**Product:** a remote-controlled tracked robot with a manipulator arm, for recovering radioactive sources.

**Who needs it and why**
- Radiological response teams must find lost gamma sources and put them into shielded containers. Today people do this and take the dose.
- We expect to sell 10 a year. It is a premium product: reliability comes before price, but tooling must suit the volume.

**Handling**
- Lift 100 kg within 1 m of the centre of the arm's base; less is acceptable further out and on slopes.
- Reach at least 1.2 m from that centre, and pick objects off the floor.
- Grip objects up to 180 mm wide, and keep hold if power fails.
- At the front, lift a container carrier of 110 kg by 300 mm and tip it forward by 40°. We will make the carrier's brackets to suit.

**Driving**
- At least 0.4 km/h on the level; climb and hold on a 20° ramp.
- Clear debris 100 mm high under the belly.
- If it fails in the field, a vehicle must be able to drag it out on level ground with its brakes on.

**Size and mass**
- Pass a gate 1,300 mm wide.
- Fit a trailer space 3.0 m long, 1.3 m wide and 1.8 m high.
- At most 800 kg.

**Control and power**
- Radio control, with a cable where radio fails.
- A camera view from at least 1.4 m above the ground.
- 24 V system, to suit the teams' chargers; 8 hours of mixed work per charge.
- Emergency stop to ISO 13850. It must also stop by itself if its control computer fails.

**Environment**
- Outdoors, in rain, dust and mud; washed down after each mission. IP65.

**Maker**
- A builder of special vehicles with its own cutting, forming, machining, welding, moulding and paint shops, and outside suppliers for castings, forgings, gears, heat treatment, electronics and standard components.

The designer's answer:

**What the loads come to**

The arm's worst case is 100 kg at 1 m from the slewing axis. The front rollers stand 138 mm ahead of that axis, so the load tips the robot with 981 N × 0.862 m = 846 Nm. A 650 kg robot with its centre of mass over the middle of a 1.0 m ground contact resists with about 3.2 kNm. I therefore put the turret at the front and the 76 kg of batteries 540 mm behind it, where they alone give back 505 Nm.

On a 20° ramp the robot's weight, at my highest estimate of 740 kg, pulls back with 740 × 9.81 × sin 20° = 2.5 kN. Turning on the spot costs more: at a friction of 0.7, each track must push about 1.7 kN.

**Fitting everything through a 1,300 mm gate**

The hull is 544 mm wide, with 180 mm tracks 770 mm apart. The front lifting frame's beams run outside the tracks, which makes 1,146 mm over the shoe plates. Lift actuators beside those beams would add 74 mm a side and bring the width to 1,294 mm, which leaves 3 mm a side in the gate. They lie flat under the upper track runs instead, and each pulls a cranked lever 230 mm long.

**Tracks that follow rubble**

Each side has eight rubber-tyred rollers on four rocking bogies. Rollers fixed in a row would leave most of the weight on one or two of them over a stone. The bogies swing ±15°, which gives a roller 32 mm of travel.

A 500 W motor with a 270:1 gearbox gives 380 Nm at 11 rpm. At the belt's 117 mm pitch radius that is 3.2 kN a track and 0.49 km/h. The sprocket drives through two rows of stainless teeth, which stand in windows in the belt. Steel horns run in grooves in the wheels and guide it.

At the peak of 760 Nm the belt carries 6.5 kN. Across the windows 120 × 8 mm of it is left, so the stress is 6.8 MPa. The belt is listed as natural rubber. Without fabric plies in it, it would stretch out of step with the teeth at that stress, so the belting must be ordered with them.

**One linear actuator, used seven times**

The elbow sets the size. With forearm and wrist out level, 100 kg hangs 738 mm away and asks for 724 Nm. That pose lies just beyond the 1 m limit, so it covers every pose with the full load. The arm's own weight adds about 290 Nm. A geared motor on the joint would need some 70:1 more reduction behind a 14.4 Nm output, and its weight would sit at the elbow. Hydraulic cylinders would be lighter at the joint, but they bring a pump and the risk of spilling contaminated oil.

A screw actuator gives the reduction directly. 14.4 Nm through 30:42 gears and a 5 mm lead at 0.8 efficiency makes 20 kN, at 14 mm/s. Even at the elbow's shortest lever, 55 mm, the elbow's moment takes 18.5 kN. The roller screw bears 43 kN at rest.

| Joint | Needed | Available |
|---|---|---|
| Shoulder | about 1,500 Nm | 2,750 Nm |
| Elbow | about 1,020 Nm | 1,110 Nm |
| Wrist | about 550 Nm | 840 Nm |

The same unit, with a shorter screw and limited to 12 kN, drives both lifts and both flaps. That makes 70 cases a year. They are milled from 6061 aluminium, because the bearing seat, dowel holes and motor bore need machining anyway and a casting pattern would add cost. Pins are 20 mm in PTFE-lined bushes that need no grease. A rod's eye sees 20 kN / (20 × 24 mm) = 42 MPa, against the 140 MPa that the bush bears.

**Turret and arm**

One crossed-roller ring carries the tilting moment in 28 mm of height. Two spaced bearings would need a taller column. Its middle stays free for the cables, which pass an 80 mm hole in the seat below and a sealed 60 mm one in the neck's lid. On a 20° cross slope, the full load at 1 m needs 336 Nm to slew and the arm about 200 Nm more. The drive gives 600 Nm. The computer still lowers the permitted load on slopes, to keep a margin against tipping.

The upper arm is two pocketed aluminium beams, joined by a welded S355 channel that holds the elbow actuator. The forearm is welded S355 plate. Shoulder and elbow turn on 40 mm shafts in sealed double-row bearings.

**A gripper that can roll without moving its jaws**

The jaws slide in parallel on toothed rods either side of one pinion, so their faces stay flat on the object. Swinging fingers would tilt as they open. If the grip motor stood on the fixed wrist case, a quarter turn of roll would shift each jaw by 38 mm (24 mm × π/2). It therefore rides on the roll gear.

Its 125 Nm puts 2.6 kN on each rack. After friction I estimate 1,625 N at each lining. At a friction of 0.6 these hold 1,950 N, about twice the payload. A spring brake keeps the grip without power.

**Processes for ten a year**

Hull, decks, turret and lifting frame are mainly laser-cut, folded or sawn steel, welded together. Seats that must be true, such as the slewing ring's, are milled after welding. Shims take up the welding tolerance between hull and decks. Shafts and wheels are turned. Moulds pay only for the rubber: 71 cleats a track make 1,420 a year, and there are 320 roller tyres.

**Power, stopping and cables**

Two 12 V, 130 Ah sealed batteries in series hold 3.1 kWh. Seven two-channel drives feed all motors but those of the camera's pan-tilt unit. Two stop buttons act on a two-channel safety relay, which opens both contactors, the drives' torque-off inputs and the brakes' supply. A watchdog board cuts the relay's supply if the computer's heartbeat stops.

A slip ring would allow endless slewing, but it would have to pass every arm motor's power and signals. I accept 270° and run the cables up through the turret. Along the upper arm, those that go on to the elbow and beyond lie in the hollows of the beams, clear of the actuators, with free loops at the joints. The camera stands on two parallel rails that keep its head upright and fold down over the rear box.

**Assembly and service**

Final drives, track frames and lift actuators go onto the hull first. The batteries and drives follow, then the decks. The belt is laid in before its idler: with the carrier slid right back there is about 53 mm of slack, enough for the idler to pass the horns. The lifting frame follows, then turret, arm, wrist and gripper as bench-built units, and last the mast. Belt tension is set from outside by a jack screw, once a key through ports in the idler has loosened the carrier. The arm's leads part at one connector behind the front hatch.

**Check against the brief**

Four changes called for below are not in the model that follows, and all four hold up its release.

- **100 kg within 1 m:** met by shoulder and wrist on level ground, and by the grip on a dry object; missed on a wet or dusty one. The elbow has about 90 Nm to spare, or 12 kg at the gripper, which has to grow heavier. Whether that is enough, and the tipping margin, are to be confirmed by weighing.
- **Reach of 1.2 m:** met, 1.42 m to the gripper's axis.
- **Picking off the floor:** met only with the gripper leaning. Held upright, its tips stop 96 mm above the floor; at 1 m out it must lean about 18°.
- **Grip of 180 mm, held without power:** met, 200 mm. Wet or dusty loads must be lighter than 100 kg: at a friction of 0.3 the jaws hold only 975 N. A larger grip motor would foul the roll motor, 1.5 mm away, so a 2:1 gear stage in the gripper must double the pinion's torque. That gives about 1,900 N wet after the gears' loss; pinion, racks and jaws grow with it, and so does the gripper's weight.
- **Front carrier:** lift met, 388 mm; tilt missed. The flaps turn 48°, but 300 mm of lift leans the carrier back by 18°, which leaves 30° forward of upright. The flaps must turn about 60° (40° + 18° and some spare), with each rod's pin set 12° further back round the flap's pivot, or the rod would run into the pivot's pin. The hold on 110 kg at that tilt has to be worked out. I estimate 130 kg at the flaps' pivots; to be tested. This falls to 110 kg with the load's centre 170 mm ahead of them, so the carrier's brackets must keep it closer.
- **0.4 km/h:** met, 0.49 km/h.
- **20° ramp:** met on drive force, 6.5 kN against 2.5 kN. Ground grip and holding are to be tested.
- **100 mm debris:** met, 115 mm, with the lifting frame raised.
- **Dragging out:** met with a straight pull. At 740 kg and a friction of 0.7 the locked tracks drag with 5.1 kN, and two M12 eyes take 6.7 kN in line.
- **Gate and trailer:** met, about 2.7 × 1.15 × 1.52 m with the arm half folded.
- **800 kg:** met. The target is 650 kg, but my sum of the assemblies is nearer 740 kg.
- **Radio and cable control:** both fitted; range to be tested.
- **Camera at 1.4 m:** met, 1.57 m.
- **24 V:** met.
- **8 hours:** to be tested. The batteries allow 390 W on average if fully emptied.
- **IP65 and stop on a computer failure:** designed in, to be tested.
- **Emergency stop:** missed as yet. Both buttons sit on the robot; the operator's console needs one too, with a safety-rated link into both channels of the relay, by radio or by cable, whichever is in use: a lost radio signal must not block driving by cable. The whole stop circuit is still to be tested.
- **Ten a year:** met, with jigs and rubber moulds as the main tooling.
- **Cost:** not costed.

One trade-off and one hazard remain. The idler has no recoil spring, so a stone caught in the track loads the frame directly. The turret has no hard stop and relies on its absolute encoder. If that fails, the arm can strike someone at the rear stop button, so drum and neck need steel stops at both ends of the 270°, sized for the drive's peak torque and the swinging load.

design.py (build123d, millimetres) builds the pieces and their assembly, and ends with product, the parts list, where each made piece names the folder of its shop programs. Part 1 of 6:

FILE: design.py
"""MRK-46M tracked radiation-recovery robot. It faces -x, its left side is -y, and the turret axis stands at the origin."""

import functools
from collections import defaultdict
from contextlib import contextmanager
from math import acos, atan2, cos, degrees, dist, hypot, pi, radians, sin, sqrt, tan

from build123d import *


# ---------------------------------------------------------------- sizes
WIDTH = 1146
LEFT, RIGHT = SIDES = (-1, 1)
SHAFT_FIT, HOUSING_FIT = 0.01, -0.01  # bearing seats: k5 on shafts, K7 in housings

# Hull
HULL_T, HULL_HALF, HULL_FRONT, HULL_REAR, HULL_BOTTOM, HULL_TOP, HULL_CHINE = 5, 272, -353, 1190, 115, 480, 50
RIM_GASKET_T, RIM_GAP = 5, 3.5  # foam under both decks
HULL_IN, HULL_FLOOR, HULL_RIM = HULL_HALF - HULL_T, HULL_BOTTOM + HULL_T, HULL_TOP - RIM_GAP
HULL_LINE = [(HULL_FRONT, HULL_RIM), (HULL_FRONT, HULL_BOTTOM + HULL_CHINE), (HULL_FRONT + HULL_CHINE, HULL_BOTTOM),
             (HULL_REAR - HULL_CHINE, HULL_BOTTOM), (HULL_REAR, HULL_BOTTOM + HULL_CHINE), (HULL_REAR, HULL_RIM)]
BULKHEAD_X, BULKHEAD_WINDOW, SIDE_POST_T = 270, (440, 66, 428), 15  # the window: width, height, z
HATCH_Z, HATCH_W, HATCH_H, COVER_T = 323, 390, 260, 3
HATCH_SCREWS = [(y, z) for y in (-185, 0, 185) for z in (-120, 0, 120) if y or z]
GASKET_T, GASKET_GAP = 3, 2  # foam, squeezed by a third down to its spacers
TOW_EYE, CLAMP_SCREW, TOOL_LUG = (237, 200), (214, 366), (240, 428)  # y, z on the front wall
TOOL_LUG_H, TOMMY_H = 36, 42  # the tommy bars pass over the lugs
REAR_PANEL = {"tether": (-120, 400), "vent": (0, 400), "isolator": (120, 400)}
TETHER_CLAMP, TETHER_SCREWS, BREATHER, VENT_THREAD, RISER = (-120, 205), [(-14, 0), (14, 0)], (0, 595), 13, (940, -80)
MAST_SOCKET = (245, 423)
FLAP_SOCKET, LIFT_SOCKET = (565, 176), (220, 275)
SKIRT_X, SKIRT_Z, SKIRT_PITCH, SKIRT_LOW, SKIRT_T = (-44, 670), 448, 210, 20, 10
SKIRT_GAP = 3  # a side, for the welding's tolerance

# Front deck and rear box
FLOOR_T, DECK_T, DECK_Z, DECK_FRONT, DECK_REAR, DECK_HALF, DECK_SLOPE = 4, 4, 629, -285, 290, 214, 60
FLOOR_Z = HULL_TOP + FLOOR_T
DECK_SPREAD, SEAT_T = 84, 12
ACCESS_PLATE, SIGNAL_PLATE = (300, 104), (284, 102)
ACCESS_SCREWS = [(x, y) for x in (-138, -46, 46, 138) for y in (-43, 43)]
SIGNAL_SCREWS = [(x, y) for x in (-133, 0, 133) for y in (-43, 43)]
SIGNAL_LAMPS, SOCKET_X = [(x, -4) for x in (-108, -78, -60, -42)], 72
BOX_T, BOX_FRONT, BOX_REAR, BOX_TOP, BOX_NECK, BOX_HALF, BOX_BEVEL, BOX_FLARE = 3, 294, 1259, 625, 300, 453, 52, 48
BOX_FACET_X, BOX_LOW = 470, FLOOR_Z + GASKET_GAP  # from this x forward, the bevel runs to a point at the neck
BOX_FRAME_W, BOX_FRAME_T, BOX_SCREW_PITCH = 18, 6, 180
FRONT_STOP, REAR_STOP, ANTENNAS = -190, (1215, 100), {"Radio modem": (1215, 330), "Video transmitter": (1215, 210)}

# Running gear
TRACK_Y, TRACK_W, BELT_T, CLEAT_H, CLEAT_W, HORN = 385, 180, 8, 11, 26, (12, 16, 20)
HORN_FOOT, CLEAT_NUT_L, CLEAT_SCREW_Y, CLEAT_SCREW_SINK = (72, 7), 20, (23, 76), 0.3  # the screws keep out of the rows in which the teeth drive
SPROCKET, SPROCKET_R, SPROCKET_TEETH, SPROCKET_WEB, SPROCKET_RIM, SPROCKET_DISH, SPROCKET_STUB = (1048, 197), 113, 15, 33, 5, (176, 42), 18  # the dish: diameter at the web, radius of its blend
TOOTH_ROW, TOOTH_L, TOOTH_W, TOOTH_H = 49.5, 27, 13, 7.5
TOOTH_SHANK = (12, 9)  # diameter, length
IDLER, IDLER_R, IDLER_WEB, DRUM_RIM, GROOVE_W, GROOVE_DEPTH = (-305, 267), 105, 66, 9, 22, 22
ROLLER_R, ROLLER_HALF, HUB_R, AXLE_HALF, AXLE_SPIGOT = 52, 73, 37, 78, 15
ROLLER_WAIST = (34, 26)  # diameter and bore of the hub between its tyres: the horns clear it over the bogie's whole swing, and mud falls through
ROLLER_Z = CLEAT_H + BELT_T + ROLLER_R
BOGIES, BOGIE_HALF, BOGIE_RISE, BOGIE_T, BOGIE_SWING = [-76 + 294 * k for k in range(4)], 62, 47, 8, 15
BOGIE_Z = ROLLER_Z + BOGIE_RISE
BOGIE_STOP_RISE, BOGIE_STOP_D, ROLLER_SEAT = 42, 16, ROLLER_HALF - 20
ROLLER_SEAL, IDLER_SEAL, IDLER_SPAN = (26, 42, 7), (32, 52, 7), 25  # the span: to the outer faces of the idler's bearings
BEAM_IN, BEAM_T, BEAM_LOW, BEAM_HIGH, BEAM_CREST = 42, 8, 146, 182, 204
OUTRIGGER_Z, OUTRIGGER_D, OUTRIGGER_EYE = 162, 50, 33  # the eye: radius of the plates round it
OUTRIGGERS = [(71, OUTRIGGER_Z), (659, OUTRIGGER_Z)]
RETURN_RUNS, RETURN_R = (345, 1015), 36
DRIVE_FLANGE_PCD, DRIVE_PILOT, SPROCKET_PCD = 124, 100, 76
CARRIER_X, CARRIER_T, CARRIER_BOLTS, JACK, IDLER_PORTS = (-48, 110), 15, [(x, z) for x in (0, 36) for z in (-48, 48)], (-160, 222), (36, 112)  # the ports: diameter, pitch circle
TENSION_TRAVEL = (12, 30)  # of the idler, forward and back
DOUBLER_T, DOUBLER_HALF, DOUBLER_POST_X = 10, 85, -107

# Loader: a frame with two tilting flaps, lifted by an actuator inside each track
FRAME_BEAM, FRAME_WALL, FRAME_RISE, FRAME_ROOT, FRAME_LENGTH, CHEEK_T = 50, 3, 9, (300, 198), 800, 8
FRAME_SLEEVE, SLEEVE_FRONT, SLEEVE_LAP, FRAME_BOSS_X, FRAME_BOSS_D = 60, -226, 100, -400, 32
SHOE, SHOE_X, SHOE_WALL, SHOE_PLATE_T, SHOE_PLATE_H = 70, (-82, 52), 4.5, 20, 78
SLEEVE_PLAY = (FRAME_SLEEVE - FRAME_BEAM) / 2 - SHOE_WALL  # the sleeve lies on the shoe's floor, and the beam is welded against its roof
SHOE_BOLTS = [(-20, -14), (28, 14)]
FRAME_Y = WIDTH / 2 - SHOE_PLATE_T - SHOE / 2
FRAME_IN = FRAME_Y - FRAME_BEAM / 2 - CHEEK_T
LOADER_PIVOT, HOUSING_R, HOUSING_REAR, HOUSING_TOP = (380, OUTRIGGER_Z), 32, 130, 47
LOADER_JOURNAL, LOADER_BUSH, LOADER_FLOAT, LOADER_RANGE = 35, (39, 30, 2), 0.5, [-18, 6]  # the bush: diameter, length, flange
LIFT_Y, LIFT_BASE, LIFT_LEVER, LIFT_RISE, LIFT_LEVER_T, LIFT_HUB_R = 426, (590, 258), 230, 30, 30, 34
HOUSING_ROOM, AXLE_WASHER_T = (44, 44), 5  # the room: width, depth
FLAP_PIVOT, FLAP_ROD, FLAP_BASE, FLAP_W, FLAP_SLOT = (-538, 355), (-7, 57), (-160, 372), 49, 26
FLAP_FACE, FLAP_LEAN, PAD_SCREWS = (-4, 94), 12, [(18, 0), (48, 0), (78, -11), (78, 11)]
STRUT_TOP, STRUT_RUN, STRUT_FALL, STRUT_D, STRUT_SEAT_T, STRUT_GUSSET = (-130, 358), 222, 19, 30, 6, (115, 20)  # the gusset: length, thickness
CROSS_BAR, CROSS_BAR_D = (-510, 330), 40
BOW_X, BOW_HALF, BOW_SECTION, KNEE_ANGLE, KNEE_L = -562, 78, (30, 50), 30, 186  # the cross bar's middle is cranked forward
SEAT_WAY_Z, BEAM_WAY_X, HOUSING_WAY = 307, -352, 16  # the flap cable's way

# Linear actuator: x runs from the rear eye toward the rod, y toward the motor
COVER_X, PLATE_X, CASE_X, CASE_COLLAR_X, TAIL_X, CASE_HALF, COVER_HALF, MOTOR_Y = 28, 62, 72, 106, 224, 34, 37, 54
BARREL_FACET, BARREL_R, COVER_EDGE_R, LUG_R, CASE_RIBS, RIB_DEPTH = 16, 22, 8, 20, [88 + 13 * k for k in range(6)], 2.5
ACTUATOR_MODULE, ACTUATOR_TEETH, SCREW_D, SCREW_LEAD, SCREW_SQUARE = 1.5, (30, 42), 15, 5, 16
THRUST_BORE, THRUST_D, THRUST_W, COLLAR_T, NUT_D, NUT_L, NOSE_D, NOSE_GUIDE = 20, 52, 28, 3, 35, 50, 42, 16
COVER_SCREWS = [(y, z * s) for y, z in ((30, 27), (-32, 26)) for s in SIDES]
MOTOR_SCREW_PCD, NOSE_PCD, CASE_LID, CASE_LID_SCREWS, CASE_PLUG, CASE_LOW = 38, 52, (131, 2), [(-33, -26), (33, -26)], (-38, -20), -54
END_CAP_D, END_CAP_L, END_CAP_WALL, END_CAP_EAR, END_CAP_PCD, END_CAP_EDGE_R = 55, 60, 3, 6, 61, 5  # the motor's tail stands out of the case, under the end cap
NOSE_HALF, NOSE_BLOCK, SOCKET_STEP = 24, 44, 170
GALLERY, GALLERY_D, GALLERY_X, GALLERY_MOUTH, LID_ROOM = (31.5, -24), 13, 134, 28, (54, 92, 14)  # the way of the motor's leads
ACTUATOR_MOTOR_L, MOTOR_BORE, TAIL_PLUG, GEAR_DOWELS, GEAR_PILOT = 190, 50, (16, 4), [(28, 17), (-35, -12)], 24
ROD_D, EYE_W, EYE_REACH, LUG_W, NUT_BODY, PIN_D, BUSH_D = 25, 24, 30, 48, 40, 20, 24
STROKES = {"Short": dict(nut=235, screw=282, nose=85), "Long": dict(nut=297, screw=338, nose=141)}  # nut: from its rear face to the rod's eye
FLAP_STROKE = (382.5, 425)  # from eye to eye, where the nut meets its stop sleeves
CLEVIS_IN, PIN_WASHER_T, PIN_PLAY = 25, 1, 0.6

# Turret
YAW = -7.5
DRUM_D, DRUM_T, DRUM_FLANGE_D, DRUM_PLATE_T, DRUM_TOP, DRUM_PCD = 340, 4, 392, 12, 762, 367
DRUM_COVER_ANGLES, DRUM_COVER_SPAN, DRUM_COVER_Z, DRUM_COVER_T, DRUM_WINDOW = (122, 254), 32, (654, 756), 1.5, (18, 675, 735)  # the window: degrees, bottom, top
DRUM_COVER_D = DRUM_D + 2 * DRUM_COVER_T + 0.2  # on a bed of sealant
DRUM_COVER_SCREWS = [(angle, z) for angle in (-12.5, 12.5) for z in (663, 743)]
RING_BORE, RING_D, RING_H, RING_INNER_PCD, RING_OUTER_PCD = 115, 240, 28, 139, 217
RING_TOP, RING_PILOT, TURRET_SEAL = DRUM_TOP - DRUM_PLATE_T, 3, (160, 185, 10)
TURRET_MODULE, TURRET_TEETH, TURRET_GEAR_Z, TURRET_MOTOR_PCD = 3, (18, 64), 645, 130
TURRET_MOTOR_X = TURRET_MODULE * sum(TURRET_TEETH) / 2
NECK_D, NECK_FLANGE_D, NECK_FLANGE_Z, NECK_Z, NECK_TOP, NECK_LID_T, NECK_WAY = 204, 262, 766, 777, 842, 15, (-24, 0)
NECK_CABLES = {"hose": (18, -24, -13), "shoulder": (11, -39, 2), "elbow": (11, -25, 9), "elbow sensor": (4, -35, 18), "shoulder sensor": (4, -17, 20)}  # diameter, x, z

# Arm, in its own plane: x forward, y up, z to the robot's right
SHOULDER, SHOULDER_BASE, POST_IN, POST_T = (47, 950), (148, 806), 28, 12
POST_GUSSET = (68, 30, 38)  # x, width, height
HOOD_LINE = [(37, 1092), (-32, 1133), (-85, 1128), (-137, 1088), (-137, 912), (-78, 848)]
HOOD_T, HOOD_SCREWS = 2, [(12, 858), (12, 884)]
UPPER_ARM, ELEVATION, ARM_R, ARM_IN, ARM_T = 650, 42, 55, 48, 30
ARM_SCREWS, SHOULDER_ROD, ELBOW_BASE = [(215 + 83 * k, 8) for k in range(3)], (505, -30), (160, 92)
CHANNEL_X, CHANNEL_BASE, CHANNEL_T, CHANNEL_WEB_T = (176, 424), -24, 10, 5
HUB_D, HUB_HALF, CAP_PCD, CAP_T, ARM_SEAT = 70, 47.5, 90, 4, 68 + HOUSING_FIT
ARM_LIP, ARM_BEARING_W, ARM_SEAL, ARM_SEAL_GRIP, SENSOR_GAP = 4, 21, (45, 55), 0.7, 1
KEEPER_D, KEEPER_T, KEEPER_SPIGOT = 48, 4, (34, 7)
ARM_DOWELS, ARM_DOWEL = [(ARM_SCREWS[0][0] - 22, ARM_SCREWS[0][1]), (ARM_SCREWS[-1][0] + 22, ARM_SCREWS[-1][1])], (12, 28)
ARM_EDGE_R, ARM_SEAM, ARM_SEAM_DEPTH = 3, 64, 0.6
ARM_WAY = (23, 45)  # the cables' way through the ribs of both beams, from y to y
FOREARM, DROOP, FOREARM_IN, FOREARM_T, FOREARM_HALF = 480, 44, 40, 6, 37
ELBOW_ROD, WRIST_BASE, ROCKER_FOOT = (-96, 36), (10, 135), (392, 32)
DUCT_X, DUCT_Y, DUCT_H, DUCT_SCREWS, BREAKOUT_X = (125, 335), 25, 20, [(150 + 75 * k, -2) for k in range(3)], 322
HOSE_CLIP, HOSE_CLIP_SLOPE, HOSE_CLIP_EAR, HOSE_CLIP_D = (112, 35), -20, 17, 20.4
ROCKER, LINK, LINK_R, LINK_FOOT, BRACKET_HALF = 132, 212, 18, (113, 5), 39

# Wrist and gripper: the origin lies on the roll axis, on top of the bracket's ring; x forward, z up
ROLL_AXIS, ROLL = (258, 8), 12
RING_T, RING_R, RING_BOSS, FLOOR_PCD, GREASE_ANGLE, GREASE_Z = 35, 73, 8, 112, 70, -13.5
WRIST_R, WRIST_NOSE, WRIST_PLATE_T, WRIST_SHELF, WRIST_H, WRIST_COVER_D, WRIST_COVER_TOP = 92, 128, 6, 62, 122, 160, 318
WRIST_SCREWS, WRIST_PLUGS = [(119, 69), (119, -36), (-88, -48)], [(68, 68), (-105, 8)]
WRIST_PANEL, PANEL_SCREWS, NOSE_ROW = (108, 108), [(x, y) for x in (-36, 47) for y in (-47, -12, 47)] + [(x, y) for x in (-8, 16) for y in (-40, 30)], [(60, z) for z in (26, 48, 74, 96)]
PORT_AT, PORT_D, PORT_COVER_D, PORT_PCD = (101, 17), 22, 44, 35
SIDE_COVER_ANGLE, SIDE_COVER_SPAN, SIDE_COVER_D = 119, 28, 2 * WRIST_R + 3.2  # on a bed of sealant
SIDE_COVER_SCREWS, SIDE_PORT, NOSE_PORTS, NOSE_PLATE_T = [(0, 13), (0, 109)], (0, 33), [(34, 34), (34, 93)], 2
SHELF_SCREWS = [(-22, 5), (14, 5)]
ROLL_MODULE, ROLL_TEETH, ROLL_MOTOR_PCD, WRIST_DOWELS = 1.5, (20, 62), 42, [(120, 45), (-103, 8)]
GRIP_MOTOR_PCD, GRIP_PILOT, GRIP_SQUARE = 50, 35, 14  # ISO 5211 F05
GRIP_MOUNT_Z, GRIP_MOUNT_D, GRIP_MOUNT_PCD, GRIP_MOUNT_PILOT, GRIP_MOTOR_L, GRIP_TANG = (47, 55), 89, 79, 66, 215, 28
ROLL_GEAR_Z, ROLL_KEY, PINION_JOURNAL, PINION_SEAT = (14, 36), (12, 8, 25), 25, 31.97  # the seat is R6
PINION_BOSS_D, PINION_BOSS_TOP, PINION_BEARING_W, RING_BOSS_D = 45, 12.5, 12, 80
ROLL_CENTRES, ROLL_MOTOR_ANGLE, WRIST_COVER_OFFSET = ROLL_MODULE * sum(ROLL_TEETH) / 2, 135, 10  # the cover stands off the axis, toward the roll motor
COUPLING_TOP, COUPLING_STEP, COUPLING_LOW, COUPLING_PCD, LATCH_R, PROBE_ANGLE = -38, -95, -148, 72, 82, 140
LATCH_SCREWS, PROBE_SCREWS, TOOL_LOCK_Z, TOOL_DOWEL = [(-10.5, -110), (10.5, -110)], [(0, -103), (0, -118)], -128, (40, 0)
COUPLING_D, BAND_D, BAND_SCREWS = 128, 142, [(angle, z) for angle in (-22, 70) for z in (-101, -142)]
COUPLING_COVER_T, COUPLING_COVER_H, COUPLING_COVER_SPAN, COUPLING_COVER_ANGLE, COUPLING_COVER_Z = 1.5, 49, 99, 24, COUPLING_LOW + 2
COUPLING_COVER_D = BAND_D + 2 * COUPLING_COVER_T + 0.2  # on a bed of sealant
LATCH_TOP, LATCH_OPEN, LATCH_SWING, DETENT_Z, DETENT_BALL, DETENT_X = -106, 135, 113, -132, 5, 6.8
GRIPPER_TOP, GRIPPER_SIZE, STEM_PCD = -215, (120, 70, 85), 66
RACK_X, RACK_Z, GUIDE_Z, RACK_D, RACK_L, GRIP_MODULE, GRIP_TEETH = 32.5, -248, -285, 20, 176, 1.5, 32
JAW_Y, JAW_T, TIE_T, JAW_OFFSET, JAW_OPEN, JAW_PAD_T, LINING_T = 82, 15, 12, 36, 100, 4, 2
LINING, LINING_Z, LINING_PITCH = (76, 80), -389, 10
FINGER_SCREWS, JAW_PAD_SCREWS = [(-26, -345), (26, -345)], [(x, z) for x in (-44, 44) for z in (-357, LINING_Z, -421)]

# Camera mast
MAST_Y, MAST_PIVOT, MAST_OFFSET, MAST, MAST_RISE, RAIL_H, RAIL_T, MAST_CHEEK = -362, (490, 730), (32, -43), 729, 3, 36, 20, 6
FOOT_X, FOOT_T, FOOT_SCREWS, MAST_MOTOR_SCREWS = 515, 8, [(x, y) for x in (-45, 45) for y in (-26, 26)], [(-14, -31), (-9, -64)]
CROSS_PIN = 6
PAN_SCREWS, TILT_SCREWS, CAMERA_SCREWS, CAMERA = [(-13, 0), (13, 0)], [(-11, 0), (11, 0)], [(-25, 39), (25, 39)], (114, 72, 72)
RAIL_SCREWS, HEAD_TOP, PAN_X, TILT_Z, BUFFER, LAMP_AT = [(150 + 175 * k, 0) for k in range(3)], 50, 12, 88, (1187, -344), (-25, 39)
LAMP, LAMP_RISE, PAN_BODY = (68, 50), 29, 44
SADDLE_WAY = (10, 4)  # of a lead, from its saddle's screw and from the rail

# Electrics
BATTERY, BATTERY_X, BATTERY_Y, TRAY_T, STRAP_SCREW, STRAPS = (410, 176, 227), 540, 96, 12, 203, (-80, 120)
SERVO_H, SERVO_STRIP, LOADER_DRIVE_X, DRIVE_PAD_T = 34, 45, -150, 8
SERVO_DRIVES, SERVO_SCREWS = [(y, z) for y in (-170, 0, 170) for z in (195, 325)], [(-66, 0), (66, 0)]
EQUIPMENT = {"Control computer": (1040, 130, 200, 150, 60), "Radio modem": (850, 170, 120, 80, 35), "Video transmitter": (850, 70, 120, 80, 35),
             "Converter": (1065, -30, 150, 90, 40), "Contactor": (840, -30, 70, 55, 75), "Main fuse": (840, -130, 90, 36, 40),
             "Second contactor": (840, -210, 70, 55, 75), "Precharge resistor": (945, -200, 50, 30, 18), "Branch fuses": (1060, -224, 90, 36, 40),
             "Safety relay": (1040, 228, 120, 40, 60)}  # x, y, length, width, height
CHOPPER = (0, 260, 172, 80, 24)  # y, z, length, width, height, on the bulkhead's rear face
ARM_CONNECTOR, ARM_CONNECTOR_X, CONNECTOR_PAD_T = (70, 110, 80), 15, 12
BOARD, BOARD_AT, BOARD_HOLES, BOARD_SPACER = (100, 70, 1.6), (1040, -160), [(x, y) for x in (-45, 45) for y in (-30, 30)], 10
BOARD_TERMINALS = {"supply": (-32, 28), "stop": (-12, 28), "coil": (10, 28), "second coil": (30, 28), "heartbeat": (-32, -28), "relay": (-17, -28), "lamps": (14, -28)}
PLUG_H, LARGE_PLUG_H, LINE_PLUG_L, LINE_PLUG_AT, LINE_PLUG_LEAN = 44, 84, 120, (812, 1085, -72), 9

# Standard sizes
PITCH = {3: 0.5, 4: 0.7, 5: 0.8, 6: 1, 8: 1.25, 10: 1.5, 12: 1.75, 16: 2}
CLEAR = {3: 3.4, 4: 4.5, 5: 5.5, 6: 6.6, 8: 9, 10: 11, 12: 13.5, 16: 17.5}
RUN, TIGHT = 0.06, 0.05  # play of a running fit and grip of a press fit, both taken on the shaft; bushes are sized once pressed in
SLIP = 0.03  # play of a dowel, pilot or shaft that locates, and goes in by hand
SOFT_GRIP = 0.2  # of a cap whose rim is rubber or plastic

STEEL, S355, C45, CRMO, STAINLESS = "mild steel S235", "structural steel S355", "steel C45", "alloy steel 42CrMo4", "stainless steel 304"
CASE_STEEL, ALU, ALU_SHEET, FOAM = "case-hardening steel 16MnCr5", "aluminium 6061-T6", "aluminium 5052-H32", "foam"  # the foam is closed-cell EPDM
OLIVE, WHITE, GREY, PALE, DARK = "#474b22 paint", "#dfe3e6 paint", "#b6b8b8 paint", "#c6cabd paint", "#2b2c2e paint"
ZINC, TAUPE, GUNMETAL, BLUE, BLACK = "zinc steel", "#8d8577 paint", "#77787a paint", "#3f6fa8 paint", "black plastic"


# ---------------------------------------------------------------- sketches and features
XY, YZ, XZ = Plane.XY, Plane.YZ, Plane.XZ
CENTRE = [(0, 0)]


def polar(r, angle, about=(0, 0)):
    return about[0] + r * cos(radians(angle)), about[1] + r * sin(radians(angle))


def pitch_circle(d, count, start=0, about=(0, 0)):
    return [polar(d / 2, start + 360 * k / count, about) for k in range(count)]


def heading(a, b):
    return degrees(atan2(b[1] - a[1], b[0] - a[0]))


def shifted(points, by):
    return [(x + by[0], y + by[1]) for x, y in points]


def closed(corners):
    """The face inside corners, each given by its points: one is sharp, two are a chamfer, three an arc."""
    edges = []
    for corner, following in zip(corners, corners[1:] + corners[:1]):
        if len(corner) > 1:
            edges.append((Edge.make_line if len(corner) == 2 else Edge.make_three_point_arc)(*corner))
        if (Vector(corner[-1]) - Vector(following[0])).length > 1e-6:
            edges.append(Edge.make_line(corner[-1], following[0]))
    return Face(Wire(edges))


def outline(*points):
    """A polygon of points (x, y) or (x, y, r): r rounds that corner, and a negative r chamfers it."""
    corners = []
    for k, (x, y, *size) in enumerate(points):
        here, r = Vector(x, y), size[0] if size else 0
        u, v = ((Vector(*points[n % len(points)][:2]) - here).normalized() for n in (k - 1, k + 1))
        half = radians(u.get_angle(v)) / 2
        if r > 0:
            corners.append([here + u * (r / tan(half)), here + (u + v).normalized() * (r / sin(half) - r), here + v * (r / tan(half))])
        else:
            corners.append([here - u * r, here - v * r] if r else [here])
    return closed(corners)


def rect(x0, x1, y0, y1, r=0):
    return outline((x0, y0, r), (x1, y0, r), (x1, y1, r), (x0, y1, r))


def panel(length, width, r=0, about=(0, 0)):
    return rect(about[0] - length / 2, about[0] + length / 2, about[1] - width / 2, about[1] + width / 2, r)


def oval(length, width):
    return Face(Wire(Edge.make_ellipse(length / 2, width / 2)))


def disc(d, about=(0, 0)):
    return Face(Wire.make_circle(d / 2, Plane(origin=about)))


def tangents(circles):
    """For a band anticlockwise round circles (x, y, r): the angles at which it meets and leaves each. It passes inside a negative r."""
    leave = [heading(a, b) - degrees(acos((a[2] - b[2]) / dist(a[:2], b[:2]))) for a, b in zip(circles, circles[1:] + circles[:1])]
    return [(a, a + (b - a) % 360 if c[2] >= 0 else a - (a - b) % 360) for c, a, b in zip(circles, leave[-1:] + leave, leave)]


def wrap(*circles):
    return closed([[polar(c[2], t, c) for t in ((a, (a + b) / 2, b) if c[2] else (a,))] for c, (a, b) in zip(circles, tangents(circles))])


def bend_radius(t):
    return {1.5: 2, 2: 2.5}.get(t, t + 1)


def strip(line, t):
    """The section of a sheet that is folded along line and lies to the left of it."""
    r, ways = bend_radius(t), [heading(a, b) for a, b in zip(line, line[1:])]
    near, far = [], []
    for point, before, after in zip(line, ways[:1] + ways, ways + ways[-1:]):
        turn = (after - before + 180) % 360 - 180
        near.append((*point, (r + t * (turn > 0)) * bool(turn)))
        far.append((*polar(t / cos(radians(turn / 2)), before + turn / 2 + 90, point), (r + t * (turn < 0)) * bool(turn)))
    return outline(*near, *far[::-1])


def gear(module, teeth):
    """A 20 degree involute wheel with a tooth on +x, and 0.1 module of backlash in a pair."""
    pitch_r = module * teeth / 2
    base, root, tip = pitch_r * cos(radians(20)), pitch_r - 1.25 * module, pitch_r + module
    involute = lambda r: degrees(tan(acos(min(base / r, 1))) - acos(min(base / r, 1)))
    half = lambda r: degrees((pi / 2 - 0.05) * module / 2 / pitch_r) + involute(pitch_r) - involute(r)
    start, corners = max(base, root), []
    flank = [start, (start + tip) / 2, tip]
    for k in range(teeth):
        rising, falling = ([polar(r, 360 * k / teeth + side * half(r)) for r in flank] for side in (-1, 1))
        feet = [[[polar(root, 360 * k / teeth + side * half(base))]] * (root < base) for side in (-1, 1)]
        corners += [*feet[0], rising, falling[::-1], *feet[1]]
    return closed(corners)


def pad(face, z0, z1, plane=XY, mode=Mode.ADD):
    faces = face if isinstance(face, list) else [face]
    extrude([plane.offset(z0) * f for f in faces], z1 - z0, dir=plane.z_dir, mode=mode, clean=True)


def pocket(face, z0, z1, plane=XY):
    pad(face, z0, z1, plane, Mode.SUBTRACT)


def trim(face, z0, z1, plane=XY):
    pad(face, z0, z1, plane, Mode.INTERSECT)


def boss(d, z0, z1, points=CENTRE, plane=XY):
    pad([disc(d, p) for p in points], z0, z1, plane)


def holes(d, z0, z1, points=CENTRE, plane=XY):
    pocket([disc(d, p) for p in points], z0, z1, plane)


def tapped(size, mouth, end, points=CENTRE, plane=XY):
    """Blind threads from mouth to end; the core drill goes three pitches further."""
    holes(size, mouth, end, points, plane)
    holes(size - PITCH[size], mouth, end + 3 * PITCH[size] * (1 if end > mouth else -1), points, plane)


def reamed(d, mouth, end, points, plane=XY):
    """Blind dowel holes from mouth to end; the drill goes 4 further."""
    holes(d, mouth, end, points, plane)
    holes(round(d - 0.3, 1), mouth, end + (4 if end > mouth else -4), points, plane)


def countersunk(size, mouth, end, points, plane=XY):
    """Through holes for ISO 10642 screws."""
    holes(CLEAR[size], mouth, end, points, plane)
    down = plane.z_dir * (1 if end > mouth else -1)
    add([Solid.make_cone(1.12 * size, size / 2, 0.62 * size, Plane(plane.from_local_coords((*p, mouth)), z_dir=down)) for p in points], mode=Mode.SUBTRACT)


def seat(d, mouth, end, points=CENTRE, plane=XY, lead=1, through=False):
    """A bore for a bearing or bush, with a lead-in at its mouth, or at both ends if it is entered from both."""
    holes(d, mouth, end, points, plane)
    for a, b in [(mouth, end), (end, mouth)][:1 + through]:
        down = plane.z_dir * (1 if b > a else -1)
        add([Solid.make_cone(d / 2 + lead, d / 2, lead, Plane(plane.from_local_coords((*p, a)), z_dir=down)) for p in points], mode=Mode.SUBTRACT)


def bush_seat(half, points=CENTRE, plane=XY, lead=1.2):
    seat(BUSH_D, -half, half, points, plane, lead, through=True)


def turned(*profile, plane=XY, mode=Mode.ADD):
    """Revolves (diameter, z) or (diameter, z, chamfer) points about the plane's normal; a negative chamfer is a radius."""
    section = outline(*[(d / 2, z, *(-c for c in chamfer)) for d, z, *chamfer in profile])
    revolve(plane * (XZ * section), Axis(plane.origin, plane.z_dir), mode=mode)


def keyway(d, width, depth, z0, z1):
    """A hub's DIN 6885 keyway, toward +x."""
    pocket(rect(0, d / 2 + depth, -width / 2, width / 2), z0, z1)


def twin_keyway(d, width, z0, z1):
    """Two such keyways, toward +x and -x, for a torque that reverses."""
    pocket(panel(d + 6.6, width), z0, z1)


def folded(edge, angle, t):
    """The plane of a flange's inner face. edge: x along the bend, y off the sheet, z from its inner face to its outer."""
    r = bend_radius(t)
    return Plane(edge.location * Pos(0, 0, -r) * Rot(-angle, 0, 0) * Pos(0, 0, r))


def flange(edge, span, angle, t, shape):
    """Folds a flange of that shape inward off the stretch span of edge."""
    r = bend_radius(t)
    revolve(edge * (XZ * rect(*span, 0, t)), Axis(edge.from_local_coords((0, 0, -r)), -edge.x_dir), angle)
    pad(shape, 0, t, folded(edge, angle, t))


def setback(angle, t):
    return (bend_radius(t) + t) * tan(radians(angle / 2))


def plate(face, t, *bores):
    """A flat plate with through holes, each set given as (diameter, points)."""
    with BuildPart() as p:
        pad(face, 0, t)
        for d, points in bores:
            holes(d, 0, t, points)
    return p.part


def sleeve(bore, d, length, chamfer=0.4):
    with BuildPart() as p:
        turned((bore, 0, chamfer), (d, 0, chamfer), (d, length, chamfer), (bore, length, chamfer))
    return p.part


def box_section(width, height, wall, start, end, mitres=(0, 0)):
    """A hollow section along x; a mitre leans its end toward +x as y grows."""
    reach = [width * tan(radians(angle)) for angle in mitres]
    with BuildPart() as p:
        pad(panel(width, height, 2 * wall), start - width, end + width, YZ)
        pocket(panel(width - 2 * wall, height - 2 * wall, wall), start - width, end + width, YZ)
        trim(outline((start - reach[0], -width), (end - reach[1], -width), (end + reach[1], width), (start + reach[0], width)), -height, height)
    return p.part


def rolled(d, t, height):
    """A shell rolled from sheet, with its seam toward +x."""
    with BuildPart() as p:
        turned((d - 2 * t, 0), (d, 0), (d, height), (d - 2 * t, height))
        pocket(rect(0, d, -0.3, 0.3), 0, height)
    return p.part


def radial(angle):
    """A plane on the z axis whose normal points out at that angle; its y is up."""
    return Plane((0, 0, 0), (*polar(1, angle + 90), 0), (*polar(1, angle), 0))


def sector(r, span):
    """A wedge of span degrees toward -x."""
    return outline((0, 0), polar(r, 180 - span / 2), polar(r, 180 + span / 2))


# ---------------------------------------------------------------- list of pieces
PIECES, MAKERS = {}, {}


def listed(name, **entry):
    def enter(maker):
        PIECES[name], MAKERS[name] = entry, functools.cache(maker)
        return MAKERS[name]
    return enter


def made(name, material, finish, **more):
    return listed(name, folder=name.lower().replace(" ", "_").replace("-", "_"), material=material, finish=finish, **more)


def bought(name, what, finish=ZINC, grams=None, material="steel", **more):
    return listed(name, bought=what, finish=finish, **({"grams": grams, "material": material} if grams else {}), **more)


def threads(d, z0, z1, points=CENTRE, plane=XY, pitch=None, male=False):
    return [{"male": male, "d": d, "pitch": pitch or PITCH[d], "from": tuple(plane.from_local_coords((*p, z0))), "to": tuple(plane.from_local_coords((*p, z1)))} for p in points]


# ---------------------------------------------------------------- standard parts
# Screws are of class 10.9, tightened as 8.8 where the head bears on aluminium.
# Every thread is set with a locking and sealing compound, and flanges without a gasket are bedded in sealant.
SCREW_KINDS = {"Cap screw": "ISO4762", "Button screw": "ISO7380", "Countersunk screw": "ISO10642", "Hex bolt": "ISO4017", "Set screw": "ISO4026"}
SCREW_HEADS = {3: (5.5, 2.5), 4: (7, 3), 5: (8.5, 4), 6: (10, 5), 8: (13, 6), 10: (16, 8), 12: (18, 10), 16: (24, 14)}  # head or spanner size, key


def hexagon(across_flats):
    return outline(*pitch_circle(across_flats / cos(radians(30)), 6))


def make_screw(kind, d, length):
    head, key = SCREW_HEADS[d]
    shank = [(0, -length), (d, -length, min(0.12 * d, 0.6))]
    with BuildPart() as p:
        if kind == "Cap screw":
            turned(*shank, (d, 0), (head, 0), (head, d, 0.09 * d), (0, d))
            pocket(hexagon(key), 0.45 * d, d)
        elif kind == "Button screw":
            dome = 1.9 * d if d < 6 else 1.75 * d
            turned(*shank, (d, 0), (dome, 0), (dome, 0.08 * d), (0.9 * dome, 0.22 * d), (0.42 * dome, 0.55 * d), (0, 0.55 * d))
            pocket(hexagon(0.6 * d), 0.2 * d, d)
        elif kind == "Countersunk screw":
            turned(*shank, (d, -0.62 * d), (2.24 * d, 0), (0, 0))
            pocket(hexagon(0.6 * d), -0.44 * d, 0)
        elif kind == "Hex bolt":
            turned(*shank, (d, 0), (0, 0))
            pad(hexagon(int(head)), 0, 0.64 * d)
        else:
            turned(*shank, (d, 0), (0, 0))
            pocket(hexagon(d / 2), -0.4 * d, 0)
    return p.part


def bearing_rings(name, what, bore, split, d, width, grams=(None, None)):
    bought(f"{name} inner ring", what, grams=grams[0])(lambda: sleeve(bore, split, width, 0.3))
    bought(f"{name} outer ring", what, grams=grams[1])(lambda: sleeve(split + 0.1, d, width, 0.3))


bearing_rings("Roller bearing", "sealed deep-groove ball bearing 6004-2RS, 20 x 42 x 12, greased for life", 20, 27, 42, 12, (27, 42))
bearing_rings("Idler bearing", "sealed deep-groove ball bearing 6205-2RS, 25 x 52 x 15, greased for life", 25, 33.6, 52, 15, (50, 78))
bearing_rings("Drive bearing", "tapered roller bearing 32009, 45 x 75 x 20", 45, 59, 75, 20, (190, 150))
bearing_rings("Arm bearing", "sealed double-row angular contact ball bearing 3008-2RS, 40 x 68 x 21, C0 21 kN", 40, 53, 68, ARM_BEARING_W, (130, 130))
bearing_rings("Roll bearing", "tapered roller bearing 32008, 40 x 68 x 19", 40, 53, 68, 19, (150, 120))
bearing_rings("Thrust bearing", "double-row axial angular contact bearing ZKLN2052, 20 x 52 x 28, C 28 kN, C0 47 kN", THRUST_BORE, 32, THRUST_D, THRUST_W, (100, 210))


def nut(name, what, d, across_flats, height):
    bought(name, what)(lambda: plate(hexagon(across_flats), height, (d, CENTRE)))


nut("Nut M6", "ISO4032 M6", 6, 10, 5.2)
nut("Nut M8", "ISO4032 M8", 8, 13, 6.8)
nut("Nut M10", "ISO4032 M10", 10, 16, 8.4)
nut("Thin nut M8", "ISO4035 M8", 8, 13, 4)
nut("Thin nut M12", "ISO4035 M12x1.5", 12, 18, 6)
nut("Thin nut M16", "ISO4035 M16x1.5", 16, 24, 8)


@bought("Washer M10", "ISO7089 M10")
def make_washer_m10():
    return plate(disc(20), 2, (10.5, CENTRE))


@bought("Washer M12", "ISO7089 M12")
def make_washer_m12():
    return plate(disc(24), 2.5, (13, CENTRE))


@bought("Wide washer M5", "wide washer 5.3 x 20 x 1.5", grams=3)
def make_wide_washer_m5():
    return plate(disc(20), 1.5, (5.3, CENTRE))


@bought("Pin washer", "hardened shim washer 16.2 x 28 x 1", grams=3)
def make_pin_washer():
    return plate(disc(28), PIN_WASHER_T, (16.2, CENTRE))


@bought("Pin clip", "DIN6799 12")
def make_pin_clip():
    with BuildPart() as p:
        pad(disc(23), 0, 1.3)
        holes(12, 0, 1.3)
        pocket(rect(0, 12, -5, 5), 0, 1.3)
    return p.part


def lock_nut(thread, d, height):
    with BuildPart() as p:
        turned((thread, 0), (d, 0, 1), (d, height, 1), (thread, height))
        pocket([Rot(0, 0, a) * rect(d / 2 - 2.5, d, -3, 3) for a in range(0, 360, 90)], 0, height)
    return p.part


def key(width, height, length):
    """A round-ended DIN 6885 key along z, standing on x = 0."""
    with BuildPart() as p:
        pad(wrap((0, width / 2, width / 2), (0, length - width / 2, width / 2)), 0, height, YZ)
    return p.part


def key_seats(d, width, depth, z0, length):
    for side in SIDES:
        pocket(wrap((0, z0 + width / 2, width / 2), (0, z0 + length - width / 2, width / 2)), side * (d / 2 - depth), side * d, YZ)


@bought("Plug", "sealed keyed connector, M16 panel socket with mated plug, 3 poles of 15 A and 12 signal poles of 3 A", DARK, 45, "aluminium", threads=threads(16, 0, -5, pitch=1.5, male=True))
def make_plug():
    with BuildPart() as p:
        turned((0, -5), (16, -5, 0.5), (16, 0), (23, 0), (23, 16, 1), (19, 16), (19, 24), (22, 24), (22, 32, 1), (15, PLUG_H), (0, PLUG_H))
    return p.part


@bought("Motor plug", "sealed keyed M23 hybrid connector with quarter-turn lock, M20 socket with mated plug, 3 poles of 30 A and 6 for brake and encoder", DARK, 80, "aluminium", threads=threads(20, 0, -5, pitch=1.5, male=True))
def make_motor_plug():
    with BuildPart() as p:
        turned((0, -5), (20, -5, 0.5), (20, 0), (25, 0), (25, 10), (22, 10), (22, 14), (26, 14), (26, 32, 1), (18, PLUG_H), (0, PLUG_H))
    return p.part


@bought("Large plug", "sealed keyed connector, M16 panel socket with mated plug and boot, 12 poles, 10 A", DARK, 95, "aluminium", threads=threads(16, 0, -5, pitch=1.5, male=True))
def make_large_plug():
    with BuildPart() as p:
        turned((0, -5), (16, -5, 0.5), (16, 0), (24, 0), (24, 8), (27, 8), (27, 26, 1), (23, 26), (23, 32), (26, 32), (26, 54, 2), (20, 56), (17, LARGE_PLUG_H), (0, LARGE_PLUG_H))
    return p.part


@bought("Line connector", "sealed keyed in-line connector, 4 poles, 5 A, mated", "#55555c paint", 110, "aluminium")
def make_line_connector():
    with BuildPart() as p:
        turned((9, 0), (12, 0), (18, 22), (26, 26), (26, 48), (30, 48), (30, 66), (26, 66), (26, 92), (18, 98), (12, LINE_PLUG_L), (9, LINE_PLUG_L))
    return p.part


def grommet(bore, hole, t):
    with BuildPart() as p:
        turned((bore, -1.5), (hole + 1.5, -1.5), (hole + 1.5, 0), (hole, 0), (hole, t), (hole + 6, t), (hole + 6, t + 2, 1), (bore, t + 2, 1 if bore else 0))
    return p.part


for piece, t in (("Tube grommet", FRAME_WALL), ("Small grommet", STRUT_SEAT_T), ("Beam grommet", BEAM_T)):
    bought(piece, f"rubber grommet 9 x 16 for a {t} mm wall", "black rubber", 2, "rubber EPDM")(functools.partial(grommet, 9, 16, t))
bought("Large grommet", "rubber grommet 34 x 40 for a 4 mm wall", "black rubber", 6, "rubber EPDM")(lambda: grommet(34, 40, FLOOR_T))


@bought("Neck gland", "split rubber cable entry seal 60 mm, five ways, IP65", "black rubber", 55, "rubber EPDM")
def make_neck_gland():
    with BuildPart() as p:
        add(grommet(0, 60, NECK_LID_T))
        for d, x, z in NECK_CABLES.values():
            holes(d, -2, NECK_LID_T + 2, [(x - NECK_WAY[0], -z)])
    return p.part


def gearmotor(d, length, pilot, screw, screws, flange_=0, recess=10):
    """A round planetary gearmotor behind its face at z = 0: gearbox, motor, then brake and encoder."""
    with BuildPart() as p:
        turned((0, -length), (d - 6, -length, 2), (d - 6, -0.8 * length), (d - 2, -0.8 * length), (d - 2, -0.35 * length), (d, -0.35 * length), (d, 0, 0.5), (pilot, 0), (pilot, 3, 0.5), (0, 3))
        if flange_:
            pad(panel(flange_, flange_, 12), -10, 0)
        holes(pilot - 7.8, -recess, 3)
        holes(CLEAR[screw] if flange_ else screw, 0, -10, screws)
    return p.part


def motor_shaft(name, what, grams, pilot, d, shoulder, end, key_w, screw):
    """Lists its output shaft, with the key that it is sold with and a DIN 332 centre thread. A pinion slides on by hand, so that no press loads the gearbox's bearings, and the end screw clamps it."""
    @bought(name, what, grams=grams, threads=threads(screw, end, end - 2.4 * screw))
    def make_shaft():
        with BuildPart() as p:
            turned((0, -9.9), (pilot - 8, -9.9), (pilot - 8, shoulder), (d - SLIP, shoulder), (d - SLIP, end, 0.5), (0, end))
            pad(rect(0, d / 2 + 0.375 * key_w, -key_w / 2, key_w / 2), shoulder + 1, end - 1)
            holes(screw, end - 2.4 * screw, end)
        return p.part


def clevis_pin(grip, head=28, stock=0):
    """A headed pin; its end takes a washer and a DIN 6799 clip."""
    with BuildPart() as p:
        d, groove = PIN_D - RUN + stock, grip + PIN_WASHER_T + PIN_PLAY
        turned((0, -4), (head, -4, 1), (head, 0), (d, 0), (d, grip, 0.6), (16, grip), (16, groove), (12, groove), (12, groove + 1.35), (16, groove + 1.35), (16, groove + 3.4, 0.6), (0, groove + 3.4))
    return p.part


# ---------------------------------------------------------------- hull
def both(point):
    return [(side * point[0], point[1]) for side in SIDES]


SKIRT_SCREWS = [(x + k * SKIRT_PITCH, SKIRT_Z) for x in SKIRT_X for k in (-1, 0, 1)]


@made("Hull pan", STEEL, OLIVE)
def make_hull_pan():
    front, rear = (HULL_FRONT, HULL_FRONT + HULL_T), (HULL_REAR - HULL_T, HULL_REAR)
    with BuildPart() as p:
        pad(strip(HULL_LINE, HULL_T), -HULL_IN, HULL_IN, XZ)
        pocket(panel(HATCH_W - 50, HATCH_H - 50, 15, (0, HATCH_Z)), *front, YZ)
        holes(5, *front, shifted(HATCH_SCREWS, (0, HATCH_Z)), YZ)
        holes(CLEAR[12], *front, both(TOW_EYE) + both(CLAMP_SCREW), YZ)
        holes(16, *rear, [REAR_PANEL["tether"]], YZ)
        holes(5, *rear, shifted(TETHER_SCREWS, TETHER_CLAMP), YZ)
        holes(22.5, *rear, [REAR_PANEL["isolator"]], YZ)
        holes(12.2, *rear, [REAR_PANEL["vent"]], YZ)
    return p.part


def hull_side(sockets):
    with BuildPart() as p:
        pad(outline(HULL_LINE[0], *[(*corner, bend_radius(HULL_T) + HULL_T) for corner in HULL_LINE[1:-1]], HULL_LINE[-1]), 0, HULL_T)
        holes(DRIVE_PILOT + 0.4, 0, HULL_T, [SPROCKET])
        holes(CLEAR[10], 0, HULL_T, pitch_circle(DRIVE_FLANGE_PCD, 6, 0, SPROCKET) + SKIRT_SCREWS)
        holes(CLEAR[16], 0, HULL_T, OUTRIGGERS + [LOADER_PIVOT])
        holes(CLEAR[12], 0, HULL_T, shifted(CARRIER_BOLTS, IDLER))
        holes(16, 0, HULL_T, sockets)
    return p.part


@made("Left hull side", S355, OLIVE)
def make_left_hull_side():
    return hull_side([FLAP_SOCKET, LIFT_SOCKET, MAST_SOCKET])


@made("Right hull side", S355, OLIVE)
def make_right_hull_side():
    return hull_side([FLAP_SOCKET, LIFT_SOCKET])


def side_post(z, *bores):
    """Spreads a moment that comes in at z over the hull's side; a deck's skirt stands on it."""
    top = SKIRT_Z - SKIRT_LOW
    return plate(outline((-25, HULL_FLOOR), (25, HULL_FLOOR), (25, z + 50), (14, top), (-14, top), (-25, z + 50)), SIDE_POST_T, *bores)


@made("Side post", S355, OLIVE)
def make_side_post():
    return side_post(OUTRIGGER_Z, (CLEAR[16], [(0, OUTRIGGER_Z)]))


@made("Stay post", S355, OLIVE)
def make_stay_post():
    return side_post(IDLER[1])


@made("Idler doubler", S355, OLIVE)
def make_idler_doubler():
    """Welded all round inside the hull's side, it spans from the front wall to the stay post, and the carrier's screws clamp it to the side. A jammed track's 1400 Nm leave 120 MPa in the wall."""
    return plate(rect(HULL_FRONT + HULL_T, DOUBLER_POST_X - 25, IDLER[1] - DOUBLER_HALF, IDLER[1] + DOUBLER_HALF, 3), DOUBLER_T, (CLEAR[12], shifted(CARRIER_BOLTS, IDLER)))


@made("Wall boss", S355, OLIVE)
def make_wall_boss():
    with BuildPart() as p:
        turned((0, 0), (28, 0, 0.5), (28, 28, 1), (0, 28))
        tapped(12, 0, 18)
    return p.part


@made("Rim gasket", FOAM, "black rubber")
def make_rim_gasket():
    with BuildPart() as p:
        pad(rect(HULL_FRONT - 7, HULL_REAR + 7, -HULL_HALF - 7, HULL_HALF + 7, 5), 0, RIM_GASKET_T)
        pocket(rect(HULL_FRONT + HULL_T, HULL_REAR - HULL_T, -HULL_IN, HULL_IN), 0, RIM_GASKET_T)
    return p.part

def bulkhead_window(more=0):
    width, height, z = BULKHEAD_WINDOW
    return panel(width + 2 * more, height + 2 * more, 20 + more, (0, z))


@bought("Edge trim", "rubber edge trim for a 5 mm wall, 970 long", "black rubber", 35, "rubber EPDM")
def make_edge_trim():
    with BuildPart() as p:
        pad(bulkhead_window(4), -2, 0)
        pad(bulkhead_window(), 0, HULL_T)
        pad(bulkhead_window(0.75), HULL_T, HULL_T + 1.5)
        pocket(bulkhead_window(-2), -2, HULL_T + 1.5)
    return p.part


@made("Bulkhead", STEEL, OLIVE)
def make_bulkhead():
    with BuildPart() as p:
        pad(outline((-HULL_IN, HULL_FLOOR, -10), (HULL_IN, HULL_FLOOR, -10), (HULL_IN, HULL_RIM), (-HULL_IN, HULL_RIM)), 0, HULL_T)
        pocket(bulkhead_window(), 0, HULL_T)
        holes(4, 0, HULL_T, [screw for drive in SERVO_DRIVES for screw in shifted(SERVO_SCREWS, drive)] + shifted(ears(CHOPPER[2]), CHOPPER))
    return p.part


@made("Tool lug", STEEL, OLIVE)
def make_tool_lug():
    return plate(outline((0, -17), (TOOL_LUG_H, -17, 15), (TOOL_LUG_H, 17, 15), (0, 17)), 20, (14, [(20, 0)]))


@made("Jack block", STEEL, OLIVE)
def make_jack_block():
    return plate(rect(-15, 15, 0, 22, 2), 20, (10, [(0, 10)]))


def rim(length, width, t, d, screws):
    """A frame 20 wide round an opening."""
    with BuildPart() as p:
        pad(panel(length, width, 8), 0, t)
        pocket(panel(length - 40, width - 40, 15), 0, t)
        holes(d, 0, t, screws)
    return p.part


def gasket(length, width, screws):
    return rim(length, width, GASKET_T, 8.2, screws)


bought("Gasket spacer", "spacer ring 5.3 x 8 x 2", grams=0.5)(lambda: plate(disc(8), GASKET_GAP, (5.3, CENTRE)))


@made("Front hatch", STEEL, OLIVE)
def make_front_hatch():
    return plate(panel(HATCH_W, HATCH_H, 8), COVER_T, (CLEAR[5], HATCH_SCREWS))


@made("Hatch gasket", FOAM, "black rubber")
def make_hatch_gasket():
    return gasket(HATCH_W, HATCH_H, HATCH_SCREWS)


@bought("Towing eye", "eye bolt DIN 580 M12", grams=180, threads=threads(12, 0, -20, male=True))
def make_towing_eye():
    with BuildPart() as p:
        turned((0, -20), (12, -20, 1), (12, 0), (30, 0), (30, 5), (20, 11), (0, 11))
        add(Solid.make_torus(21, 6, Plane((0, 0, 27), z_dir=(0, 1, 0))))
    return p.part


@made("Clamp screw", STAINLESS, "stainless steel", threads=threads(12, -20, -3, male=True))
def make_clamp_screw():
    with BuildPart() as p:
        turned((0, -20), (12, -20, 1), (12, -3), (9.4, -3), (9.4, 0), (20, 0), (20, TOMMY_H + 8, 2), (0, TOMMY_H + 8))
        holes(8, -10, 10, [(0, TOMMY_H)], YZ)
    return p.part


@made("Tommy bar", STAINLESS, "stainless steel")
def make_tommy_bar():
    with BuildPart() as p:
        turned((0, -70), (8.03, -70, 1), (8.03, 70, 1), (0, 70))
    return p.part


# ---------------------------------------------------------------- front deck
DECK_FLAT = (DECK_FRONT + setback(DECK_SLOPE, DECK_T), DECK_REAR - setback(90, DECK_T), DECK_HALF - setback(DECK_SLOPE, DECK_T))
DECK_EDGES = {"front": Plane((DECK_FLAT[0], 0, DECK_Z - DECK_T), (0, 1, 0), (0, 0, 1)), "rear": Plane((DECK_FLAT[1], 0, DECK_Z - DECK_T), (0, -1, 0), (0, 0, 1)),
              "left": Plane((0, -DECK_FLAT[2], DECK_Z - DECK_T), (-1, 0, 0), (0, 0, 1)), "right": Plane((0, DECK_FLAT[2], DECK_Z - DECK_T), (1, 0, 0), (0, 0, 1))}
ACCESS_FACE, SIGNAL_FACE = (Plane(folded(DECK_EDGES[edge], DECK_SLOPE, DECK_T).location * Pos(0, 66, DECK_T) * Rot(0, 0, 180)) for edge in ("front", "left"))
STOP_FACE = Plane(folded(DECK_EDGES["right"], DECK_SLOPE, DECK_T).location * Pos(FRONT_STOP, 66, DECK_T))
DRUM_SCREWS, TURRET_MOTOR_SCREWS = pitch_circle(DRUM_PCD, 8, 22.5), pitch_circle(TURRET_MOTOR_PCD, 4, 45)
DRUM_DOWELS = [polar(DRUM_PCD / 2, angle) for angle in (0, 135)]


@made("Deck shell", STEEL, OLIVE)
def make_deck_shell():
    """Its corners and their bend reliefs are welded up tight."""
    front, rear, half = DECK_FLAT
    r, drop, gap = bend_radius(DECK_T), DECK_Z - DECK_T - FLOOR_Z, 0.3
    slant = (drop - r * (1 - cos(radians(DECK_SLOPE)))) / sin(radians(DECK_SLOPE))
    spread = lambda s: r * sin(radians(DECK_SLOPE)) + s * cos(radians(DECK_SLOPE)) - gap
    mitre, upright = [(0, 0), (spread(10), 10), (spread(slant), slant)], [(0, 0), (r - gap, 10), (r - gap, slant)]
    rear_mitre = [(0, 0), (spread((10 + r / 2) / sin(radians(DECK_SLOPE))), 10), (spread(slant), drop - r)]
    with BuildPart() as p:
        pad(rect(front, rear, -half, half), DECK_Z - DECK_T, DECK_Z)
        for edge, angle, span, first, last in (("front", DECK_SLOPE, (-half, half), mitre, mitre), ("left", DECK_SLOPE, (-rear, -front), upright, mitre),
                                               ("right", DECK_SLOPE, (front, rear), mitre, upright), ("rear", 90, (-half, half), rear_mitre, rear_mitre)):
            flange(DECK_EDGES[edge], span, angle, DECK_T, outline(*[(span[1] + w, s) for w, s in last], *[(span[0] - w, s) for w, s in first[::-1]]))
        holes(DRUM_D - 2 * DRUM_T, DECK_Z - DECK_T, DECK_Z)
        holes(CLEAR[8], DECK_Z - DECK_T, DECK_Z, DRUM_SCREWS)
        holes(CLEAR[10], DECK_Z - DECK_T, DECK_Z, DRUM_DOWELS)
        holes(22.5, -DECK_T, 0, plane=STOP_FACE)
        for face, size, screws in ((ACCESS_FACE, ACCESS_PLATE, ACCESS_SCREWS), (SIGNAL_FACE, SIGNAL_PLATE, SIGNAL_SCREWS)):
            pocket(panel(size[0] - 40, size[1] - 36, 10), -DECK_T, 0, face)
            holes(4, -DECK_T, 0, screws, face)
    return p.part


@made("Deck floor", STEEL, OLIVE)
def make_deck_floor():
    with BuildPart() as p:
        pad(rect(DECK_FRONT - DECK_SPREAD, BOX_FRONT, -DECK_HALF - DECK_SPREAD, DECK_HALF + DECK_SPREAD, 3), 0, FLOOR_T)
        pocket(rect(-320, 250, -240, 240, 30), 0, FLOOR_T)
    return p.part


@made("Turret seat", STEEL, OLIVE)
def make_turret_seat():
    """The motor's bored pilot and the drum's dowels set the gears' centres."""
    return plate(panel(440, 400, 30), SEAT_T, (80, CENTRE), (60.05, [(TURRET_MOTOR_X, 0)]), (8, shifted(TURRET_MOTOR_SCREWS, (TURRET_MOTOR_X, 0)) + DRUM_SCREWS), (10, DRUM_DOWELS))


bought("Drum dowel", "ISO2338 10x28")(lambda: plate(disc(10), 28))


@made("Deck skirt", STEEL, OLIVE)
def make_deck_skirt():
    """Its threads are spotted through the hull's holes at a trial fit of the welded deck, then drilled and tapped."""
    reach = SKIRT_PITCH + 30
    return plate(outline((-reach, -SKIRT_LOW, 10), (reach, -SKIRT_LOW, 10), (reach, HULL_TOP - SKIRT_Z), (-reach, HULL_TOP - SKIRT_Z)), SKIRT_T, (10, [(k * SKIRT_PITCH, 0) for k in (-1, 0, 1)]))


@made("Skirt shim", STAINLESS, "stainless steel")
def make_skirt_shim():
    """It fills the gap between skirt and hull at a screw, and is cut from sheet of 0.5 to 6 to suit the gap measured there."""
    with BuildPart() as p:
        pad(panel(40, 2 * SKIRT_LOW - 2, 3), 0, SKIRT_GAP)
        pocket(wrap((-30, 0, 6), (0, 0, 6)), 0, SKIRT_GAP)
    return p.part


@made("Access plate", STEEL, OLIVE)
def make_access_plate():
    return plate(panel(*ACCESS_PLATE, 4), FLOOR_T, (CLEAR[4], ACCESS_SCREWS))


@made("Access gasket", FOAM, "black rubber")
def make_access_gasket():
    return gasket(*ACCESS_PLATE, ACCESS_SCREWS)


@made("Signal gasket", FOAM, "black rubber")
def make_signal_gasket():
    return gasket(*SIGNAL_PLATE, SIGNAL_SCREWS)


@made("Seam strip", FOAM, "black rubber")
def make_seam_strip():
    return plate(rect(-BOX_NECK + 8, BOX_NECK - 8, 0, 15), 1.5 * (BOX_FRONT - DECK_REAR))


@made("Maker plate", ALU_SHEET, "#7f9fc9 paint")
def make_maker_plate():
    return plate(panel(56, 52, 2), 1)


@made("Type plate", ALU_SHEET, "#7f9fc9 paint")
def make_type_plate():
    return plate(panel(86, 46, 2), 1)


@made("Signal plate", ALU_SHEET, WHITE)
def make_signal_plate():
    return plate(panel(*SIGNAL_PLATE, 4), COVER_T, (CLEAR[4], SIGNAL_SCREWS), (8.2, SIGNAL_LAMPS), (50, [(SOCKET_X, 0)]), (CLEAR[4], [(SOCKET_X - 40, 0), (SOCKET_X + 40, 0)]))


@bought("Signal lamp", "panel LED indicator M8, 12 V 20 mA", GUNMETAL, 6, "brass", threads=threads(8, 0, -12, male=True))
def make_signal_lamp():
    with BuildPart() as p:
        turned((0, -12), (8, -12, 0.5), (8, 0), (10, 0), (10, 1.5), (5, 3), (0, 3))
    return p.part


@bought("Service socket", "charging socket 24 V 30 A with sprung lid", "#a9adb8 paint", 220, "aluminium", threads=threads(4, 0, 9, [(-40, 0), (40, 0)]))
def make_service_socket():
    with BuildPart() as p:
        pad(panel(100, 76, 5), 0, 5)
        pad(panel(94, 70, 6), 5, 14)
        boss(49, -25, 0)
        boss(9, 14, 17, [(-36, -25)])
        holes(4, 0, 9, [(-40, 0), (40, 0)])
    return p.part


# ---------------------------------------------------------------- rear box
def flare_x(y):
    return BOX_FRONT + (y - BOX_NECK) * tan(radians(BOX_FLARE))


def ears(length):
    return [(-length / 2 - 7, 0), (length / 2 + 7, 0)]


def box_corners(inset=0):
    """The right half of the box's plan, that far inside its walls: rear corner, point and neck."""
    half = BOX_HALF - inset
    return [(BOX_REAR - inset, half), (flare_x(half) + inset / cos(radians(BOX_FLARE)), half), (BOX_FRONT + inset, BOX_NECK - inset * tan(radians(BOX_FLARE / 2)))]


def box_plan(inset=0, r=3):
    return outline(*[(x, side * y, r) for side in (RIGHT, LEFT) for x, y in box_corners(inset)[::side]])


BEVEL_IN, SCREW_INSET = BOX_BEVEL + BOX_T * tan(radians(22.5)), BOX_T + BOX_FRAME_W / 2
FACET_NECK, FACET_POINT, FACET_RIDGE = FACET = [Vector(*box_corners(BOX_T)[2], BOX_TOP - BOX_T), Vector(*box_corners(BOX_T)[1], BOX_TOP - BEVEL_IN), Vector(BOX_FACET_X, BOX_HALF - BEVEL_IN, BOX_TOP - BOX_T)]
